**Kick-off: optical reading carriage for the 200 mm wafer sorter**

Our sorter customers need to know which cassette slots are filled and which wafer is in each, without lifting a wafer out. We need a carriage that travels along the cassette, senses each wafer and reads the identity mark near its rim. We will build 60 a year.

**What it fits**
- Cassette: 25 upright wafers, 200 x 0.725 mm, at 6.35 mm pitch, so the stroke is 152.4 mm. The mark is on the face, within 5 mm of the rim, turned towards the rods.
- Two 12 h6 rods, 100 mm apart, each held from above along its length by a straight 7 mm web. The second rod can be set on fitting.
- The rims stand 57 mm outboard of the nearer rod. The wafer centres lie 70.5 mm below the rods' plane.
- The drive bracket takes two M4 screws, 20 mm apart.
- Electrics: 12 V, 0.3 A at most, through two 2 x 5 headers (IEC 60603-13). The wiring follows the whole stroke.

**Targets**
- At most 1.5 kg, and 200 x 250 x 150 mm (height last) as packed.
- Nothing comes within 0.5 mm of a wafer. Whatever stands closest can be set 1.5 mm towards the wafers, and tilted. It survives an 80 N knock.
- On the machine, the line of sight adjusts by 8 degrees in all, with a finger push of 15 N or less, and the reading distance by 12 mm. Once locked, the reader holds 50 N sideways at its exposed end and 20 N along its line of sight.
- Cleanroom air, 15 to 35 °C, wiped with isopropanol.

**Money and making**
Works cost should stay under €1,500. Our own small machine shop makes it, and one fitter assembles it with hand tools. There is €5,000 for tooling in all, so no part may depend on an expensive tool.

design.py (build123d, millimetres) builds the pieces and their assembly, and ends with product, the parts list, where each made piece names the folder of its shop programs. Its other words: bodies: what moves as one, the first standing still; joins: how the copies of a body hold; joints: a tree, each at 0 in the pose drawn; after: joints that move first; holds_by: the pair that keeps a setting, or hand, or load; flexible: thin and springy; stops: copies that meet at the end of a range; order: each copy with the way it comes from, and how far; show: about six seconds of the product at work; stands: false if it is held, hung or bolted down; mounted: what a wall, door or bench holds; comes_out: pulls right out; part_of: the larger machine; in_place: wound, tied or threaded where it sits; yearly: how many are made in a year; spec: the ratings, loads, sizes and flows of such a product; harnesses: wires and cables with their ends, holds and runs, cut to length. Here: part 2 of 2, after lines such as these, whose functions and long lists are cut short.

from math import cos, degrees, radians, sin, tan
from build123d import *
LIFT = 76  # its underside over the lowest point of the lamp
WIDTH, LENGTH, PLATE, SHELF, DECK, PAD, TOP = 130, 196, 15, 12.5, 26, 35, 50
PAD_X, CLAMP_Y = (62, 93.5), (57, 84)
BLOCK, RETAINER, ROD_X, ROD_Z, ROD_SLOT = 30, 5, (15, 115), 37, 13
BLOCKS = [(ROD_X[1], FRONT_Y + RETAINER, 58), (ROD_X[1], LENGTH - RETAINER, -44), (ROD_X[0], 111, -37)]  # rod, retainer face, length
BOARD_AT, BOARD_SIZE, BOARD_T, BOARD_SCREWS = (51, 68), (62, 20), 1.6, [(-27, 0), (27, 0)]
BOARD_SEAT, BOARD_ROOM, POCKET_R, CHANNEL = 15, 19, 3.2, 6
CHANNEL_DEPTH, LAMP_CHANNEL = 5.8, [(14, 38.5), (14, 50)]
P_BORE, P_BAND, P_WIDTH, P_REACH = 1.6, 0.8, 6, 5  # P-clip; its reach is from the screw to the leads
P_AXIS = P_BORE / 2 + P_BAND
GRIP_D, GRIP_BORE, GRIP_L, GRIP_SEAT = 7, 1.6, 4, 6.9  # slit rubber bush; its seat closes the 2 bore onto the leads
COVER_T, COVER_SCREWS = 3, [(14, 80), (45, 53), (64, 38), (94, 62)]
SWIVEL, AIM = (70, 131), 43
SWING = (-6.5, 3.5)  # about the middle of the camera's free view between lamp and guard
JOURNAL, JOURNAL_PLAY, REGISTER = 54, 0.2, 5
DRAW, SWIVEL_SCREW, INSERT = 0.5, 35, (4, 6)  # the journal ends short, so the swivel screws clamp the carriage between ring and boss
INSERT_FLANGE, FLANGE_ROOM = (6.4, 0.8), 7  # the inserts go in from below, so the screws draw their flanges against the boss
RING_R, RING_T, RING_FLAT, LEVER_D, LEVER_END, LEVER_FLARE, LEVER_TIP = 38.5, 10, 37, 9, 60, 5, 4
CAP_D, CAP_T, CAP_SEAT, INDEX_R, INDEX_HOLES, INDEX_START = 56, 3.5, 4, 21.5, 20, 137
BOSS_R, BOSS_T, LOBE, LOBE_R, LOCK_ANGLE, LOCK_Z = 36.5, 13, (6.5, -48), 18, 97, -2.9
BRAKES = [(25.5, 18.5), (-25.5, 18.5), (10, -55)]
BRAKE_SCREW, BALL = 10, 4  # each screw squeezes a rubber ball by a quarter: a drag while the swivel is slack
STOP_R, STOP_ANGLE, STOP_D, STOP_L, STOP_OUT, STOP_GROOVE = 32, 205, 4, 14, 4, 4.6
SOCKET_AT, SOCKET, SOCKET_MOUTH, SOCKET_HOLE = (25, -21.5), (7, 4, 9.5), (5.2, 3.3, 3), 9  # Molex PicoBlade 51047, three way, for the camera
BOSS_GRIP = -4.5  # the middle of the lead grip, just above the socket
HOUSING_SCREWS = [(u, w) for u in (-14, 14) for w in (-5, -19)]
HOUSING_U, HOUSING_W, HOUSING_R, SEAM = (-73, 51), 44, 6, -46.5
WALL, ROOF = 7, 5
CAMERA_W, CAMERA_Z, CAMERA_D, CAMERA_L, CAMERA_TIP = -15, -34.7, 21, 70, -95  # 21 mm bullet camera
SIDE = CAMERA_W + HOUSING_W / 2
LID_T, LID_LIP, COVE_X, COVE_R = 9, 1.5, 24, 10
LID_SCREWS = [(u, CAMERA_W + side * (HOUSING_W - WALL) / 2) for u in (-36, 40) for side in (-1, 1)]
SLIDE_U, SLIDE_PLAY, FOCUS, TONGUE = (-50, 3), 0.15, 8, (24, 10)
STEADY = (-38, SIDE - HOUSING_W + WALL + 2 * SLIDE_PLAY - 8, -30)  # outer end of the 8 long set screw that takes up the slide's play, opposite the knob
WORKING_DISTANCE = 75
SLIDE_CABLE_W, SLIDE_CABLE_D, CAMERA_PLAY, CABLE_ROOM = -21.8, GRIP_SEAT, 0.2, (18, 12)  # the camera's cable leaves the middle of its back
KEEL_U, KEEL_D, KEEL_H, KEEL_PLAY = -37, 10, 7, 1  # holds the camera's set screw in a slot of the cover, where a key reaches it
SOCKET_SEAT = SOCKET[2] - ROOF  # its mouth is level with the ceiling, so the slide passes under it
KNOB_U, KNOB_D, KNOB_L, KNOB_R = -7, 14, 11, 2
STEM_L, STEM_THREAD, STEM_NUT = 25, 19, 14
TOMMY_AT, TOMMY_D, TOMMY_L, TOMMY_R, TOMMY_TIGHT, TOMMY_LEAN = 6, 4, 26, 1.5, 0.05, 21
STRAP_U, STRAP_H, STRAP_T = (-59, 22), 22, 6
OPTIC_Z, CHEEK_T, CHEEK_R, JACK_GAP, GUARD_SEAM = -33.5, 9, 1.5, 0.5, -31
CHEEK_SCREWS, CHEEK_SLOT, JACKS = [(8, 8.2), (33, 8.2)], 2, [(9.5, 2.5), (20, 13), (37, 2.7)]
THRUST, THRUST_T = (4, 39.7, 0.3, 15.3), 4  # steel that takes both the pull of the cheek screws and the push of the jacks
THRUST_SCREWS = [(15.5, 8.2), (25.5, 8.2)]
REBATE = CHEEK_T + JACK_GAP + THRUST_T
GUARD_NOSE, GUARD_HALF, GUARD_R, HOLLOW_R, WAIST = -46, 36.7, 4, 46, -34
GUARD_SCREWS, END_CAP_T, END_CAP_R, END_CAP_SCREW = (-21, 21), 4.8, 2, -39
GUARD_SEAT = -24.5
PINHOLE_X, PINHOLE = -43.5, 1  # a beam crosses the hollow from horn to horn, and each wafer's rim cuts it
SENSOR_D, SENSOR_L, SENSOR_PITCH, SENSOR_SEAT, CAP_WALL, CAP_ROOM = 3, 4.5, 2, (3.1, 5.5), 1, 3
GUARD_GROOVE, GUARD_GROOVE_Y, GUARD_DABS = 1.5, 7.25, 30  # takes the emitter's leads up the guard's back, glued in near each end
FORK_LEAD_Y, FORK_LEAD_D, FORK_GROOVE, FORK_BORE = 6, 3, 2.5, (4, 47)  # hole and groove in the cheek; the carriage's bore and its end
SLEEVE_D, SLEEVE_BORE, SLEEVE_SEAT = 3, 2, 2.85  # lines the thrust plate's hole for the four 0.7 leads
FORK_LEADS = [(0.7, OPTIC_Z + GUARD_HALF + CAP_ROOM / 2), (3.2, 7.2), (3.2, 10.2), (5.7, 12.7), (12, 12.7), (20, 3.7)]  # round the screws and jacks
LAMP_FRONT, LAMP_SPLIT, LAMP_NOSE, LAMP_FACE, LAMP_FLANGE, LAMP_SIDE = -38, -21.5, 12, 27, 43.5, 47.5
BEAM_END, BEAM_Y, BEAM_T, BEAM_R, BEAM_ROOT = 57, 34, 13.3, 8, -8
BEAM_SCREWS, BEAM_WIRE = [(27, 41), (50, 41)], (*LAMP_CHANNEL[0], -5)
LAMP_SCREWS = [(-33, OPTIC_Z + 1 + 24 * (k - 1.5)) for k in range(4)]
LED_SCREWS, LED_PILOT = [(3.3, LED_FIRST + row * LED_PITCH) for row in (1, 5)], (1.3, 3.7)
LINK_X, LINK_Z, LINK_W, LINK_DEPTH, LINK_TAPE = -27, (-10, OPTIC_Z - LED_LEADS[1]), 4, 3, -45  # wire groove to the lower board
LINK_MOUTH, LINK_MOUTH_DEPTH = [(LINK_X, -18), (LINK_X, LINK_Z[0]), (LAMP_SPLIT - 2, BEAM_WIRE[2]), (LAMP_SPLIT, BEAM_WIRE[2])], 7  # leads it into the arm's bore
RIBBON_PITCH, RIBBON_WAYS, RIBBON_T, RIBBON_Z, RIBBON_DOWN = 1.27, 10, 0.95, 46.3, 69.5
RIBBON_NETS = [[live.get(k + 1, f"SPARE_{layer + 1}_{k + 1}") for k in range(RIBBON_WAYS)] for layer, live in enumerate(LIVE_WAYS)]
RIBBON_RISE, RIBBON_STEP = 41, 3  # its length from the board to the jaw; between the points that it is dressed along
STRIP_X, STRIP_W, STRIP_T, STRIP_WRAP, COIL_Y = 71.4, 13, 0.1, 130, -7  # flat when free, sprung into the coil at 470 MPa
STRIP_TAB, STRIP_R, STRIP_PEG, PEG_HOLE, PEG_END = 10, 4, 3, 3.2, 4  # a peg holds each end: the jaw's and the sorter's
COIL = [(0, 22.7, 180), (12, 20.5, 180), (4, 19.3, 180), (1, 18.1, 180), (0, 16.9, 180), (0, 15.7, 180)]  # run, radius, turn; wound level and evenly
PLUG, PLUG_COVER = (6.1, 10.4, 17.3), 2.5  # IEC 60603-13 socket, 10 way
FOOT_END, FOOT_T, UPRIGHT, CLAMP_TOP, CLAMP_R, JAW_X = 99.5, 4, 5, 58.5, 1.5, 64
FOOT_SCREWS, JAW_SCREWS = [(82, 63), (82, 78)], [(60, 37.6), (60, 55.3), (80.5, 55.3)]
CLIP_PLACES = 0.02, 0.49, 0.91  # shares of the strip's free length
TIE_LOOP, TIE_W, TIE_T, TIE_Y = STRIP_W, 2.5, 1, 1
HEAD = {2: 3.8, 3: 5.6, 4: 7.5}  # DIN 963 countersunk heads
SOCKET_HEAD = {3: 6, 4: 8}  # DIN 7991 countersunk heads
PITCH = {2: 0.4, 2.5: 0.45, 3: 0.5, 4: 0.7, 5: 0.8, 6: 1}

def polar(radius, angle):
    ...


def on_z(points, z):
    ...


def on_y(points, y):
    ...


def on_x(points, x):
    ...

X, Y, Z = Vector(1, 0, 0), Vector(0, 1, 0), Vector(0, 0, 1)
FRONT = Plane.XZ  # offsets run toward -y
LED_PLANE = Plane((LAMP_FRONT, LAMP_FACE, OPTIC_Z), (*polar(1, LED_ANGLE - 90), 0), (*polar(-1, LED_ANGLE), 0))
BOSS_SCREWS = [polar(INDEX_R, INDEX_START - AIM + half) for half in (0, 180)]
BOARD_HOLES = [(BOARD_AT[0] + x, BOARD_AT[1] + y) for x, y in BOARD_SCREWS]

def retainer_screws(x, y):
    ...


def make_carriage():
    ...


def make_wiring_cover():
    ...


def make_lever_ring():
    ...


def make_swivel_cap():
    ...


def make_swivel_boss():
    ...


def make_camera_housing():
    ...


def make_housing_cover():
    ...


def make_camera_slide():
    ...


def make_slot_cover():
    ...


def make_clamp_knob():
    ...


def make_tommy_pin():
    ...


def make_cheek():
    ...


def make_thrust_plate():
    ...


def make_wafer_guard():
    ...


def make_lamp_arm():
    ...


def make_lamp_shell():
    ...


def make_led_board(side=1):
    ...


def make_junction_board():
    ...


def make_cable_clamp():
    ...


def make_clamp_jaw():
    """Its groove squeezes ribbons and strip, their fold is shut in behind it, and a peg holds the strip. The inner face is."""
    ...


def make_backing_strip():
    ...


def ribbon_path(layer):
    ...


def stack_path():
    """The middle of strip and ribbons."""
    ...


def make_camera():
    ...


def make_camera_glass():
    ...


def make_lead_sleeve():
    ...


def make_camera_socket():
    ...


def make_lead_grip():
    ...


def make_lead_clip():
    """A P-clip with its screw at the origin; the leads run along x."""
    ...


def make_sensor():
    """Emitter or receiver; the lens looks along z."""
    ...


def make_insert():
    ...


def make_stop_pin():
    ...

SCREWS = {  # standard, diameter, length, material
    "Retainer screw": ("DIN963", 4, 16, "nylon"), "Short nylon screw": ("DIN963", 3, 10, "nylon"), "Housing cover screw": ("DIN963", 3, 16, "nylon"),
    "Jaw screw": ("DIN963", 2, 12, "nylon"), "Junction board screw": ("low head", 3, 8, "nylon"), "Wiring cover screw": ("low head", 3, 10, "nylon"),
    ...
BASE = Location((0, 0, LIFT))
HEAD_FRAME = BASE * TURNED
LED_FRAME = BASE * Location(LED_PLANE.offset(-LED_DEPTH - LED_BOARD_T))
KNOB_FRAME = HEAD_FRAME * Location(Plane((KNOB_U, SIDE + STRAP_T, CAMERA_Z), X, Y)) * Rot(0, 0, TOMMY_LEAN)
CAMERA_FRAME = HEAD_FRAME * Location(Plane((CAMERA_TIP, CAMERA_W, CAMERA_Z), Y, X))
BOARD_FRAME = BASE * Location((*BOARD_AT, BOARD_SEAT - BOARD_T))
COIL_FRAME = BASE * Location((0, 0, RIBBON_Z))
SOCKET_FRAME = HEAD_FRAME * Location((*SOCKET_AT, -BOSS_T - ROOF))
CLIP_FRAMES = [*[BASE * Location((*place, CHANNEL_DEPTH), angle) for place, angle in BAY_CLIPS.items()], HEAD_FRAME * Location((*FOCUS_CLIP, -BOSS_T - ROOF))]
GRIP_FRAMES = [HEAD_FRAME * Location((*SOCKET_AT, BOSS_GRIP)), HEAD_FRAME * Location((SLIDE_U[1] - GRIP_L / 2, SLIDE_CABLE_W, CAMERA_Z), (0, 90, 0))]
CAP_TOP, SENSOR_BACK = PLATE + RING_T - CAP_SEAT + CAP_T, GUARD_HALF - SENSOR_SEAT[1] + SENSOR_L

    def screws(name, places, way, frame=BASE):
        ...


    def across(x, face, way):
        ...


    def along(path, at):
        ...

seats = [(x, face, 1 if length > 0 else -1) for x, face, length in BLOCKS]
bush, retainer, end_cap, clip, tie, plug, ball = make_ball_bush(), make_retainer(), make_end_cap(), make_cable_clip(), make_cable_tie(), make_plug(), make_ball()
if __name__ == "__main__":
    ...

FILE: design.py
    insert, sensor, lead_clip, lead_grip = make_insert(), make_sensor(), make_lead_clip(), make_lead_grip()
    cap_screws = [(END_CAP_SCREW, CHEEK_T / 2, OPTIC_Z + end * (GUARD_HALF + END_CAP_T)) for end in (1, -1)]
    assembly = Compound(children=[
        BASE * make_carriage(),  # Carriage-1
        *[across(x, face, way) * bush for x, face, way in seats],  # Ball bush
        *[across(x, face, -way) * retainer for x, face, way in seats],  # Bush retainer
        *[s for x, face, way in seats for s in screws("Retainer screw", retainer_screws(x, face - way * RETAINER), Y * way)],  # Retainer screw
        BASE * Location((*SWIVEL, PLATE)) * make_lever_ring(),  # Lever ring-1
        BASE * Location((*SWIVEL, PLATE + RING_T - CAP_SEAT)) * make_swivel_cap(),  # Swivel cap-1
        *screws("Swivel screw", on_z(BOSS_SCREWS, CAP_TOP), -Z, HEAD_FRAME),  # Swivel screw
        HEAD_FRAME * make_swivel_boss(),  # Swivel boss-1
        HEAD_FRAME * Location((*polar(STOP_R, STOP_ANGLE), STOP_OUT - STOP_L)) * make_stop_pin(),  # Stop pin-1
        *[HEAD_FRAME * Location(p) * insert for p in on_z(BOSS_SCREWS, -REGISTER)],  # Swivel insert
        SOCKET_FRAME * make_camera_socket(),  # Camera socket-1
        *[frame * lead_grip for frame in GRIP_FRAMES],  # Lead grip
        *[frame * lead_clip for frame in CLIP_FRAMES],  # Lead clip
        *[s for frame in CLIP_FRAMES for s in screws("Lead clip screw", [(0, 0, -2 * P_BAND)], Z, frame)],  # Lead clip screw
        *[HEAD_FRAME * Location(p) * ball for p in on_z(BRAKES, (BRAKE_SCREW - BOSS_T) / 2)],  # Brake ball
        *screws("Brake screw", on_z(BRAKES, -BOSS_T), Z, HEAD_FRAME),  # Brake screw
        HEAD_FRAME * make_camera_housing(),  # Camera housing-1
        *screws("Housing screw", on_z(HOUSING_SCREWS, -BOSS_T - ROOF), Z, HEAD_FRAME),  # Housing screw
        HEAD_FRAME * make_housing_cover(),  # Housing cover-1
        *screws("Housing cover screw", on_z(LID_SCREWS, SEAM - LID_T), Z, HEAD_FRAME),  # Housing cover screw
        HEAD_FRAME * make_camera_slide(),  # Camera slide-1
        CAMERA_FRAME * make_camera(),  # Camera-1
        CAMERA_FRAME * Location((0, 0, 1)) * make_camera_glass(),  # Camera glass-1
        *screws("Camera set screw", [(KEEL_U, CAMERA_W, CAMERA_Z - CAMERA_D / 2 - 8)], Z, HEAD_FRAME),  # Camera set screw
        *screws("Camera set screw", [STEADY], Y, HEAD_FRAME),  # Camera set screw
        HEAD_FRAME * Location(Plane((KNOB_U, SIDE, CAMERA_Z), X, Y)) * make_slot_cover(),  # Slot cover-1
        KNOB_FRAME * make_clamp_knob(),  # Clamp knob-1
        KNOB_FRAME * Location((0, 0, TOMMY_AT), (90, 0, 0)) * make_tommy_pin(),  # Tommy pin-1
        BASE * Location(FRONT.offset(-REBATE)) * make_thrust_plate(),  # Thrust plate-1
        BASE * Location(FRONT.offset(-REBATE)) * Location(FORK_LEADS[-1]) * make_lead_sleeve(),  # Lead sleeve-1
        BASE * make_cheek(),  # Cheek-1
        *screws("Cheek screw", on_y(CHEEK_SCREWS, 0) + on_y(THRUST_SCREWS, REBATE - THRUST_T), Y),  # Cheek screw
        *screws("Set screw", on_y(JACKS, CHEEK_T + JACK_GAP - 8), Y),  # Set screw
        *screws("Set screw", [(*polar((JOURNAL - JOURNAL_PLAY) / 2 + 8, LOCK_ANGLE), LOCK_Z)], (*polar(-1, LOCK_ANGLE), 0), HEAD_FRAME),  # Set screw
        BASE * Location((0, 0, OPTIC_Z)) * make_wafer_guard(),  # Wafer guard-1
        *screws("Guard screw", [(GUARD_SEAT, CHEEK_T / 2, OPTIC_Z + z) for z in GUARD_SCREWS], -X),  # Guard screw
        BASE * Location((PINHOLE_X, CHEEK_T / 2, OPTIC_Z - SENSOR_BACK)) * sensor,  # Emitter-1
        BASE * Location((PINHOLE_X, CHEEK_T / 2, OPTIC_Z + SENSOR_BACK), (180, 0, 0)) * sensor,  # Receiver-1
        BASE * Location((0, 0, OPTIC_Z + GUARD_HALF)) * end_cap,  # End cap-1
        BASE * Location((0, CHEEK_T, OPTIC_Z - GUARD_HALF), (180, 0, 0)) * end_cap,  # End cap-2
        *screws("Short nylon screw", cap_screws[:1], -Z) + screws("Short nylon screw", cap_screws[1:], Z),  # Short nylon screw
        BASE * make_lamp_arm(),  # Lamp arm-1
        *screws("Arm screw", on_z(BEAM_SCREWS, 4.3 - BEAM_T), Z),  # Arm screw
        BASE * make_lamp_shell(),  # Lamp shell-1
        *screws("Short nylon screw", on_y(LAMP_SCREWS, LAMP_SIDE), -Y),  # Short nylon screw
        LED_FRAME * make_led_board(1),  # Upper LED board-1
        LED_FRAME * make_led_board(-1),  # Lower LED board-1
        *screws("LED board screw", [(a, side * b, 0) for side in (1, -1) for a, b in LED_SCREWS], Z, LED_FRAME),  # LED board screw
        BOARD_FRAME * make_junction_board(),  # Junction board-1
        BASE * make_wiring_cover(),  # Wiring cover-1
        *screws("Junction board screw", on_z(BOARD_HOLES, BOARD_SEAT - BOARD_T), Z),  # Junction board screw
        *screws("Wiring cover screw", on_z(COVER_SCREWS, -COVER_T), Z),  # Wiring cover screw
        BASE * make_cable_clamp(),  # Cable clamp-1
        *screws("Short nylon screw", on_z(FOOT_SCREWS, PAD + FOOT_T), -Z),  # Short nylon screw
        BASE * make_clamp_jaw(),  # Clamp jaw-1
        *screws("Jaw screw", on_x(JAW_SCREWS, JAW_X), X),  # Jaw screw
        COIL_FRAME * make_backing_strip(),  # Backing strip-1
        *[along(ribbon_path(layer), 1) * plug for layer in (0, 1)],  # Plug
        *[along(stack_path(), at) * Rot(90, 0, 0) * Rot(0, 90, 0) * clip for at in CLIP_PLACES],  # Cable clip
        COIL_FRAME * Location((STRIP_X + STRIP_T - TIE_LOOP / 2, TIE_Y, 0), (0, 90, 0)) * tie,  # Cable tie-1
        COIL_FRAME * Location((STRIP_X - 2 * COIL[0][1] - STRIP_T + TIE_LOOP / 2, TIE_Y, 0)) * tie,  # Cable tie-2
    ])


def copies(name, first, last=0):
    return [f"{name}-{k}" for k in range(first, (last or first) + 1)]


def made(material, finish, *names, **more):
    return {name: {"folder": name.lower().replace(" ", "_"), "material": material, "finish": finish, **more} for name in names}


def bought_screw(kind, d, length, material):
    start = {"DIN963": HEAD, "DIN7991": SOCKET_HEAD}.get(kind, {d: d})[d] / 2 - d / 2
    entry = {"bought": f"{kind} M{d}x{length}", "material": material, "finish": "#f2efe6 plastic" if material == "nylon" else material}
    if not kind.startswith("ISO"):
        pitch = -0.64 if kind == "thread-forming" else PITCH[d]
        entry |= {"bought": f"{material} screw {kind} {'M' * (pitch > 0)}{d}x{length}", "threads": [{"male": True, "d": d, "pitch": pitch, "from": [0, 0, -start], "to": [0, 0, -length]}]}
    return entry


def point(frame, *place):
    return list((frame * Location(place)).position)


def put(way, travel, *names):
    return {"put": list(names), "from": list(way), "travel": travel}


def points(frame, *places):
    return [point(frame, *place) for place in places]


def hold(frame, place, way, **kind):
    return {"at": point(frame, *place), "along": list(Vector(point(frame, *way)) - frame.position), **kind}


def clip_hold(k):
    return hold(CLIP_FRAMES[k - 1], (0, P_REACH, -P_AXIS), X, by=f"Lead clip-{k}", after=f"Lead clip-{k}")


def grip_hold(k):
    return hold(GRIP_FRAMES[k - 1], (0, 0, 0), Z, by=f"Lead grip-{k}", after=f"Lead grip-{k}")


def junction(ref, after, **more):
    return {"board": "Junction board-1", "ref": ref, "after": after, **more}


def ribbon_harness(layer, name):
    """Up from its row of holes, folded once behind the jaw, and along the strip into the coil."""
    path, plug = ribbon_path(layer), f"Plug-{layer + 1}"
    clips = {f"Cable clip-{k + 1}": path.param_at_point(path.closest_points(stack_path() @ at)[0]) for k, at in enumerate(CLIP_PLACES)}
    marks, end = {"Clamp jaw-1": ((path @ 0).Y - CLAMP_Y[0]) / 2 / path.length, **clips}, 1 - PLUG[0] / path.length
    via = ["board", RIBBON_RISE, point(COIL_FRAME, (path @ 0).X, RIBBON_DOWN, 0)]
    for (by, a), b in zip(marks.items(), [*clips.values(), end]):
        length = round((b - a) * path.length)
        count = length // RIBBON_STEP
        via += [by, length, *points(COIL_FRAME, *[path @ (a + (b - a) * k / count) for k in range(1, count)])]
    amps = {"VIN": 0.22, "GND": 0.22, "VIDEO": 0.015, "UPPER": 0.003, "LOWER": 0.003, "WAFER": 0.002}
    return {"name": name, "after": "@board",
            "ends": {"board": junction(f"J{layer + 1}", "Junction board-1", out=list(Z)),
                     "plug": {"on": plug, "drawn": plug, "by": f"IDC {RIBBON_WAYS}", "at": point(COIL_FRAME, *path @ end), "out": list(Z.cross(path % 1)), "exit": list(-(path % 1)),
                              "row": list(-Z), "keyed": f"label: {name}", "after": plug}},
            "holds": {by: hold(COIL_FRAME, path @ at, path % at, by=by, row=list(-Z), after=by) for by, at in marks.items()},
            "runs": [{"via": [*via, "plug"], "dressed": True}],
            "cables": [{"kind": f"blue high-flex ribbon {RIBBON_WAYS}-way", "from": "board", "to": "plug",
                        "cores": [[net, str(k + 1), str(k + 1), "blue", amps.get(net, 0)] for k, net in enumerate(RIBBON_NETS[layer])]}]}


def lamp_harness():
    """A pair from each LED board, through the arm's bore and the carriage's channel."""
    (x, y, z), link = BEAM_WIRE, LAMP_FLANGE - LINK_DEPTH + 1
    return {"name": "Lamp", "after": "LED board screw-4",
            "ends": {"board": junction("J3", "Arm screw-2", fitted_in_place=True), "upper": {"board": "Upper LED board-1", "ref": "J1"}, "lower": {"board": "Lower LED board-1", "ref": "J1"}},
            "holds": {"groove": hold(BASE, (LINK_X, link, LINK_TAPE), Z, by="tape", on="Lamp shell-1"), "branch": hold(BASE, (LAMP_SPLIT + 4, y, z), X), "clip": clip_hold(1)},
            "runs": [["upper", 18, "branch"],
                     ["lower", 29, *points(BASE, (LINK_X, link - 4, LINK_Z[1]), (LINK_X, link, LINK_Z[1] + 4)), "groove",
                      47, *points(BASE, (LINK_X, link, LINK_MOUTH[0][1]), (LINK_X, y + 1, LINK_Z[0]), (LAMP_SPLIT, y, z)), "branch"],
                     ["branch", 62, *points(BASE, (x - 5, y, z), (x, y, -1), (x, y + 6, CHANNEL_DEPTH / 2)), "clip", 36, *points(BASE, (22, 74, 4), (32, 75, 2)), "board"]],
            "wires": [["+12V", "board.1", "upper.1", "AWG30 PTFE red", 0.041], ["UPPER_RETURN>RETURN", "board.2", "upper.2", "AWG30 PTFE white", 0.041],
                      ["+12V", "board.3", "lower.1", "AWG30 PTFE red", 0.041], ["LOWER_RETURN>RETURN", "board.4", "lower.2", "AWG30 PTFE blue", 0.041]]}


def fork_harness():
    """A pair from each horn, past the end cap's screw, and on through cheek, thrust plate and carriage. Pin 1 is the anode or the collector."""
    back, (x, z), top, beside = GUARD_SEAM - GUARD_GROOVE / 2, FORK_LEADS[-1], FORK_LEADS[0][1], CHEEK_T - CAP_WALL - 1
    cap = {end: point(BASE, END_CAP_SCREW, beside, OPTIC_Z + end * (GUARD_HALF + CAP_ROOM - 1)) for end in (-1, 1)}
    return {"name": "Fork", "after": "Receiver-1",
            "ends": {"board": junction("J4", "Cheek screw-2", fitted_in_place=True),
                     **{name.lower(): {"on": f"{name}-1", "by": "solder", "at": point(BASE, PINHOLE_X, CHEEK_T / 2, OPTIC_Z + end * SENSOR_BACK), "out": [0, 0, end], "row": list(Y), "pitch": SENSOR_PITCH}
                        for name, end in (("Emitter", -1), ("Receiver", 1))}},
            "holds": {**{name: hold(BASE, (back, GUARD_GROOVE_Y, OPTIC_Z + end * GUARD_DABS), Z, by="glue", on="Wafer guard-1") for name, end in (("foot", -1), ("head", 1))},
                      "branch": hold(BASE, (GUARD_SEAM + 8, FORK_LEAD_Y, top), X),
                      "groove": hold(BASE, (CHEEK_SCREWS[0][0] + CHEEK_SLOT / 2, FORK_LEAD_Y, FORK_LEADS[-2][1]), X, by="glue", on="Cheek-1", after="Guard screw-2"), "clip": clip_hold(2)},
            "runs": [["emitter", 23, cap[-1], "foot", 2 * GUARD_DABS, "head", 16, "branch"], ["receiver", 23, cap[1], "branch"],
                     ["branch", 38, *points(BASE, *on_y(FORK_LEADS[:3], FORK_LEAD_Y)), "groove"],
                     ["groove", 64, *points(BASE, (x - 4, FORK_LEAD_Y, z + 4.5), (x, CHEEK_T, z), (x, FORK_BORE[1] - 3, z)), "clip", 50, *points(BASE, (27, 62, 4), (42, 62, 3), (49, 67, 2)), "board"]],
            "wires": [["EMITTER", "board.1", "emitter.1", "AWG30 PTFE orange", 0.022], ["GND", "board.2", "emitter.2", "AWG30 PTFE black", 0.022],
                      ["+12V", "board.4", "receiver.1", "AWG30 PTFE red", 0.001], ["BEAM", "board.5", "receiver.2", "AWG30 PTFE violet", 0.001]]}


def camera_wires(a, b):
    cores = ("+12V", "red", 0.1), ("GND", "black", 0.1), ("VIDEO", "yellow", 0.015)
    return [[net, f"{a}.{k + 1}", f"{b}.{k + 1}", f"AWG28 flex {colour}", amps] for k, (net, colour, amps) in enumerate(cores)]


def swivel_harness():
    """From the socket in the boss up into the carriage's bay, where a bow takes up the swing."""
    return {"name": "Swivel", "after": "Camera socket-1",
            "ends": {"board": junction("J5", "Swivel screw-2"),
                     "socket": {"on": "Swivel boss-1", "drawn": "Camera socket-1", "by": "PicoBlade 3", "at": point(SOCKET_FRAME, 0, 0, SOCKET[2]), "out": list(Z), "row": list(U)}},
            "holds": {"grip": grip_hold(1), "clip": clip_hold(3)},
            "runs": [["socket", BOSS_GRIP + BOSS_T - SOCKET_SEAT, "grip"],
                     {"via": ["grip", 75, *points(BASE, (104, 124, 3.5), (103, 100, 3.5), (96, 84, 4)), "clip", 38, *points(BASE, (77, 66, 4), (67, 65, 2.5)), "board"], "cover": "twisted"}],
            "wires": camera_wires("board", "socket")}


def camera_harness():
    """The camera's own lead: through the slide, and in a U that rolls with the focus to the housing's ceiling."""
    return {"name": "Camera lead", "after": "Camera set screw-1",
            "ends": {"camera": {"on": "Camera-1", "by": "lead", "at": point(CAMERA_FRAME, 0, 0, CAMERA_L), "out": list(U), "row": list(Z), "pitch": 0.8},
                     "plug": {"on": "Camera socket-1", "by": "PicoBlade 3", "at": point(SOCKET_FRAME, 0, 0, 0), "out": list(-Z), "row": list(U), "mates": "Swivel.socket", "after": "@camera"}},
            "holds": {"grip": grip_hold(2), "clip": clip_hold(4)},
            "runs": [{"via": ["camera", 29, "grip", 62, *points(HEAD_FRAME, (28, SLIDE_CABLE_W, CAMERA_Z), (37, -14, -27)), "clip",
                              35, *points(HEAD_FRAME, (14, -11, -23), (19, -19, -27)), "plug"], "cover": "twisted"}],
            "wires": camera_wires("plug", "camera")}


U, W = Vector(polar(1, AIM)), Vector(polar(1, AIM + 90))
LOCKS = ["first lock", "second lock"]
CAMERA = f"monochrome 1/3 inch bullet camera {CAMERA_D} x {CAMERA_L} with 12 mm f/4 lens on a 2.2 spacer ring, focused at {WORKING_DISTANCE} mm, 12 V 1.2 W"
product = {
    "name": "Optical reading carriage of a 200 mm wafer sorter",
    "yearly": 60,
    "pieces": {
        **made("PA6 cast", "#e6dab8 plastic", "Carriage", "Bush retainer", "Swivel boss", "Camera housing", "Housing cover", "Slot cover", "Wiring cover", "Cable clamp", "Clamp jaw"),
        **made("acetal (POM)", "#f4f2ea plastic", "Lever ring", "Swivel cap", "Camera slide"),
        **made("acetal (POM)", "#f4f2ea plastic", "Cable clip", flexible=True),
        **made("acetal (POM)", "#161616 plastic", "Lamp arm", "Lamp shell"),
        **made("aluminium 6061-T6", "black anodised", "Cheek", "Wafer guard", "End cap"),
        **made("PEEK", "#b39a80 plastic", "Clamp knob"),
        **made("stainless spring steel 301", "stainless steel", "Backing strip", flexible=True),  # made flat; the ties hold it sprung into the coil
        **made("stainless steel 17-4PH", "stainless steel", "Thrust plate"),
        **made("stainless steel 303", "blackened steel", "Tommy pin"),
        **made("FR4", "black plastic", "Upper LED board", "Lower LED board"),
        **made("FR4", "green", "Junction board"),
        **{name: bought_screw(*row) for name, row in SCREWS.items()},
        "Ball bush": {"bought": "open self-aligning linear ball bush 12 x 22 x 32, polymer cage, 650 N", "material": "acetal (POM)", "finish": "#141414 plastic", "grams": 17},  # balls and races are steel
        "Camera": {"bought": CAMERA, "material": "aluminium", "finish": "black anodised", "grams": 55},
        "Camera glass": {"bought": CAMERA, "material": "glass", "finish": "#6a6874 plastic", "grams": 1.5},
        "Lead sleeve": {"bought": f"PTFE tube {SLEEVE_BORE} x {SLEEVE_D}, {THRUST_T} long", "material": "PTFE", "finish": "#f4f2ea plastic", "grams": 0.04},
        "Camera socket": {"bought": "wire-to-wire socket, PicoBlade 51047, 3 way, 1 A", "material": "pa66", "finish": "#e8e4d8 plastic", "grams": 0.3},
        "Lead grip": {"bought": f"FKM tube 2 x {GRIP_D}, {GRIP_L} long, slit", "material": "rubber FKM", "finish": "black rubber", "grams": 0.3},
        "Lead clip": {"bought": f"nylon P-clip {P_BORE} mm, {P_WIDTH} wide, M3", "material": "pa66", "finish": "#f2efe6 plastic", "grams": 0.1},
        "Emitter": {"bought": "infrared LED 3 mm, rimless, 940 nm, 1.3 V 22 mA", "material": "epoxy", "finish": "#6a6874 plastic", "grams": 0.1},
        "Receiver": {"bought": "phototransistor 3 mm, rimless, with daylight filter", "material": "epoxy", "finish": "black plastic", "grams": 0.1},
        "Swivel insert": {"bought": f"flanged press-in insert M3 x {INSERT[1]}, knurled, for a {INSERT[0]} hole, flange {INSERT_FLANGE[0]} x {INSERT_FLANGE[1]}", "material": "brass", "finish": "brass", "grams": 0.5,
                          "threads": [{"male": False, "d": 3, "pitch": PITCH[3], "from": [0, 0, 0], "to": [0, 0, -INSERT[1] - INSERT_FLANGE[1]]}]},
        "Brake ball": {"bought": f"FKM ball {BALL}, 70 Shore A", "material": "rubber FKM", "finish": "black rubber", "grams": 0.06},
        "Stop pin": {"bought": f"ISO2338 {STOP_D}x{STOP_L}", "material": "stainless steel", "finish": "stainless steel"},
        "Plug": {"bought": "IDC socket, 10 way, for 1.27 ribbon", "material": "PBT", "finish": "#c9c4b4 plastic", "grams": 1.5},
        "Cable tie": {"bought": "cable tie 2.5 x 100, nylon, 80 N", "material": "pa66", "finish": "black plastic", "grams": 0.3, "flexible": True},
    },
    "part_of": "200 mm wafer sorter",
    "stands": False,
    "mounted": copies("Ball bush", 1, 3),  # they travel 152.4 or more on the sorter's rods, and its drive holds the carriage
    "bodies": {  # the cheek, set once by its slots and jack screws, counts as frame
        "frame": ["Carriage-1"],
        "head": ["Lever ring-1", "Swivel cap-1", "Swivel boss-1", "Stop pin-1", "Camera socket-1", "Lead grip-1", "Lead clip-4", "Lead clip screw-4", "Set screw-4", "Camera housing-1", "Housing cover-1", *copies("Swivel insert", 1, 2),
                 *copies("Brake ball", 1, 3), *copies("Brake screw", 1, 3), *copies("Housing screw", 1, 4), *copies("Housing cover screw", 1, 4)],
        "camera": ["Camera slide-1", "Camera-1", "Camera glass-1", "Camera set screw-1", "Lead grip-2", "Slot cover-1"],
        "knob": ["Clamp knob-1", "Tommy pin-1"],
        "steady": ["Camera set screw-2"],
        **{lock: [f"Swivel screw-{k + 1}"] for k, lock in enumerate(LOCKS)},
    },

    "joins": [
        ["Tommy pin-1", "Clamp knob-1", "press"], ["Stop pin-1", "Swivel boss-1", "press"], *[[name, "Swivel boss-1", "press"] for name in copies("Swivel insert", 1, 2)],
        ["Camera socket-1", "Swivel boss-1", "glue"], ["Lead grip-1", "Swivel boss-1", "press"], ["Lead grip-2", "Camera slide-1", "press"],
        ["Lead sleeve-1", "Thrust plate-1", "press"], ["Emitter-1", "Wafer guard-1", "glue"], ["Receiver-1", "Wafer guard-1", "glue"],
        *[[name, "Backing strip-1", "clamp"] for name in copies("Cable clip", 1, 3)],  # each squeezes both ribbons as well
        *[[name, "Backing strip-1", "tie"] for name in copies("Cable tie", 1, 2)],  # round the whole coil, and cut off on fitting
    ],
    "joints": [
        {"name": "aim", "type": "hinge", "on": "frame", "moves": "head", "at": point(HEAD_FRAME, 0, 0, 0), "axis": [0, 0, 1], "range": list(SWING),
         "after": dict.fromkeys(LOCKS, 180), "holds_by": ["Swivel boss-1", "Carriage-1"]},  # the ring is drawn onto the same plate from above
        *[{"name": lock, "type": "screw", "on": "head", "moves": lock, "at": point(HEAD_FRAME, *place, CAP_TOP), "axis": [0, 0, 1], "pitch": PITCH[3],
           "range": [0, 360 * INSERT[1] / PITCH[3]], "comes_out": True} for lock, place in zip(LOCKS, BOSS_SCREWS)],
        {"name": "focus", "type": "slide", "on": "head", "moves": "camera", "at": point(CAMERA_FRAME, 0, 0, 0), "axis": list(U), "range": [-FOCUS, FOCUS],
         "after": {"clamp": 180, "steady": 180}, "holds_by": ["Slot cover-1", "Camera housing-1"]},  # the slide is drawn against the same wall from inside
        {"name": "clamp", "type": "screw", "on": "camera", "moves": "knob", "at": point(KNOB_FRAME, 0, 0, 0), "axis": list(W), "pitch": PITCH[6],
         "range": [0, 360 * (STEM_L - STRAP_T - WALL + 0.5) / PITCH[6]], "comes_out": True},
        {"name": "steady", "type": "screw", "on": "head", "moves": "steady", "at": point(HEAD_FRAME, *STEADY), "axis": list(-W), "pitch": PITCH[4],
         "range": [0, 360 * (WALL + 2 * SLIDE_PLAY) / PITCH[4]], "comes_out": True},
    ],
    "stops": [
        *[{"joint": "aim", "at": end, "between": ["Stop pin-1", "Carriage-1"]} for end in SWING],
        *[{"joint": "focus", "at": end, "between": ["Slot cover-1", "Camera housing-1"]} for end in (-FOCUS, FOCUS)],
    ],
    "harnesses": [ribbon_harness(0, "Lamp ribbon"), ribbon_harness(1, "Camera ribbon"), lamp_harness(), fork_harness(), swivel_harness(), camera_harness()],
    "spec": {
        "wafer": 200, "volts": 12, "watts": 2.5, "range_c": [15, 35], "grams": 1250, "size": [176, 227, 135],
        "mates": [*[["Carriage-1", "bush seat LME12", point(BASE, x, face, ROD_Z), [0, -length / abs(length), 0]] for x, face, length in BLOCKS],
                  ["Carriage-1", "drive bracket, two M4 at 20"], ["Backing strip-1", f"hole for the {STRIP_PEG} peg of the sorter's cable clamp"],
                  *[[name, "bore on guide rod 12 h6, on a straight web of 7 at most"] for name in copies("Ball bush", 1, 3)],
                  *[[name, "IDC header 2 x 5, pitch 2.54"] for name in copies("Plug", 1, 2)]],
        "work": [{"drive": "aim", "by": "finger", "out": "aim", "travel": SWING[1] - SWING[0]}, {"drive": "focus", "by": "finger", "out": "focus", "travel": 2 * FOCUS}],
        "loads": [{"joint": "aim", "newtons": 100}, {"on": "Wafer guard-1", "newtons": 100, "way": [0, 1, 0], "at": point(BASE, WAIST, 0, OPTIC_Z - GUARD_HALF + 3)},
                  {"on": "Lamp arm-1", "newtons": 50, "way": [0, -1, 0], "at": point(BASE, LAMP_SPLIT - 5, LAMP_SIDE, 5 - LIFT)}],
    },
    "order": [
        {"put": ["Carriage-1"]},
        put(-Y, 80, "Ball bush-1"), put(Y, 120, "Ball bush-2", "Ball bush-3"),
        put(-Y, 50, "Bush retainer-1"), put(Y, 90, "Bush retainer-2", "Bush retainer-3"),
        put(-Y, 60, *copies("Retainer screw", 1, 2)), put(Y, 100, *copies("Retainer screw", 3, 6)),
        put(Z, 30, "Cable clamp-1"), put(Z, 30, *copies("Short nylon screw", 7, 8)),
        put(Z, 30, "Backing strip-1"),
        {"group": "board", "steps": [{"put": ["Junction board-1"]}]},  # the ribbons are soldered in on the bench
        put(-Z, 30, "@board"), put(-Z, 30, *copies("Junction board screw", 1, 2)),  # it follows its ribbons up the slot, and is changed with them
        {"put": copies("Cable clip", 1, 3), "in_place": "threaded"},  # slid on from the free end while the cable is straight
        put(Z, 20, *copies("Plug", 1, 2)),  # pressed shut before the cable is coiled
        {"put": copies("Cable tie", 1, 2), "in_place": "tied"},
        put(-X, 20, "Clamp jaw-1"), put(-X, 20, *copies("Jaw screw", 1, 3)),
        put(Z, 60, "Lever ring-1"), put(Z, 30, "Swivel cap-1"),
        {"group": "boss", "steps": [{"put": ["Swivel boss-1"]}, put(Z, 15, "Stop pin-1"), put(-Z, 15, *copies("Swivel insert", 1, 2)), put(-Z, 15, "Camera socket-1"), put(Z, 15, "Lead grip-1")]},
        put(-Z, 20, "@boss"), put(Z, 60, *copies("Swivel screw", 1, 2)), put(Vector(polar(1, AIM + LOCK_ANGLE)), 15, "Set screw-4"),
        put(-Z, 20, *copies("Brake ball", 1, 3)), put(-Z, 20, *copies("Brake screw", 1, 3)),
        {"group": "cheek", "steps": [
            {"put": ["Wafer guard-1"]}, put(-Z, 15, "Emitter-1"), put(Z, 15, "Receiver-1"), put(Z, 20, "End cap-1"), put(-Z, 20, "End cap-2"),
            put(Z, 20, "Short nylon screw-1"), put(-Z, 20, "Short nylon screw-2"), put(X, 20, "Cheek-1"), put(X, 80, *copies("Guard screw", 1, 2)), put(-Y, 20, *copies("Set screw", 1, 3))]},
        put(-Y, 20, "Thrust plate-1"), put(-Y, 20, "Lead sleeve-1"), put(-Y, 40, *copies("Cheek screw", 3, 4)), put(-Y, 50, "@cheek"), put(-Y, 40, *copies("Cheek screw", 1, 2)),
        put(-Z, 20, *copies("Lead clip", 2, 3)), put(-Z, 20, *copies("Lead clip screw", 2, 3)),
        {"group": "lamp", "steps": [
            {"put": ["Lamp shell-1"]}, put(-LED_PLANE.z_dir, 30, "Upper LED board-1", "Lower LED board-1"), put(-LED_PLANE.z_dir, 30, *copies("LED board screw", 1, 4)),
            put(X, 30, "Lamp arm-1"), put(Y, 20, *copies("Short nylon screw", 3, 6))]},
        put(-Z, 100, "@lamp"), put(-Z, 40, *copies("Arm screw", 1, 2)), put(-Z, 20, "Lead clip-1"), put(-Z, 20, "Lead clip screw-1"),
        put(-Z, 20, "Wiring cover-1"), put(-Z, 20, *copies("Wiring cover screw", 1, 4)),  # once swivel, lamp and fork are plugged in
        put(-Z, 20, "Camera housing-1"), put(-Z, 50, *copies("Housing screw", 1, 4)),
        {"group": "camera", "steps": [{"put": ["Camera slide-1"]}, put(-U, 40, "Camera-1", "Camera glass-1"), put(-Z, 15, "Camera set screw-1"), put(U, 15, "Lead grip-2")]},
        {"put": ["@camera"], "path": [list(U * 33), [0, 0, -40]]}, put(-Z, 35, "Lead clip-4"), put(-Z, 35, "Lead clip screw-4"),
        put(W, 20, "Slot cover-1"),
        {"group": "knob", "steps": [{"put": ["Clamp knob-1"]}, put(Vector(point(KNOB_FRAME, 0, 1, 0)) - KNOB_FRAME.position, 30, "Tommy pin-1")]},
        put(W, 40, "@knob"), put(-W, 20, "Camera set screw-2"),
        put(-Z, 20, "Housing cover-1"), put(-Z, 30, *copies("Housing cover screw", 1, 4)),
    ],
    "show": [
        {"light": True, "seconds": 0.5}, {"move": dict.fromkeys(LOCKS, 180), "seconds": 0.5}, {"move": {"aim": SWING[1]}, "seconds": 0.5}, {"move": {"aim": SWING[0]}, "seconds": 0.9},
        {"move": {"aim": 0}, "seconds": 0.6}, {"move": dict.fromkeys(LOCKS, 0), "seconds": 0.5},
        {"move": {"clamp": 180, "steady": 180}, "seconds": 0.5}, {"move": {"focus": -FOCUS}, "seconds": 0.5}, {"move": {"focus": FOCUS}, "seconds": 0.8},
        {"move": {"focus": 0}, "seconds": 0.5}, {"move": {"clamp": 0, "steady": 0}, "seconds": 0.5},
    ],
}
product["pieces"]["Clamp knob"]["threads"] = [{"male": True, "d": 6, "pitch": 1, "from": [0, 0, STEM_THREAD - STEM_L], "to": [0, 0, -STEM_L]}]
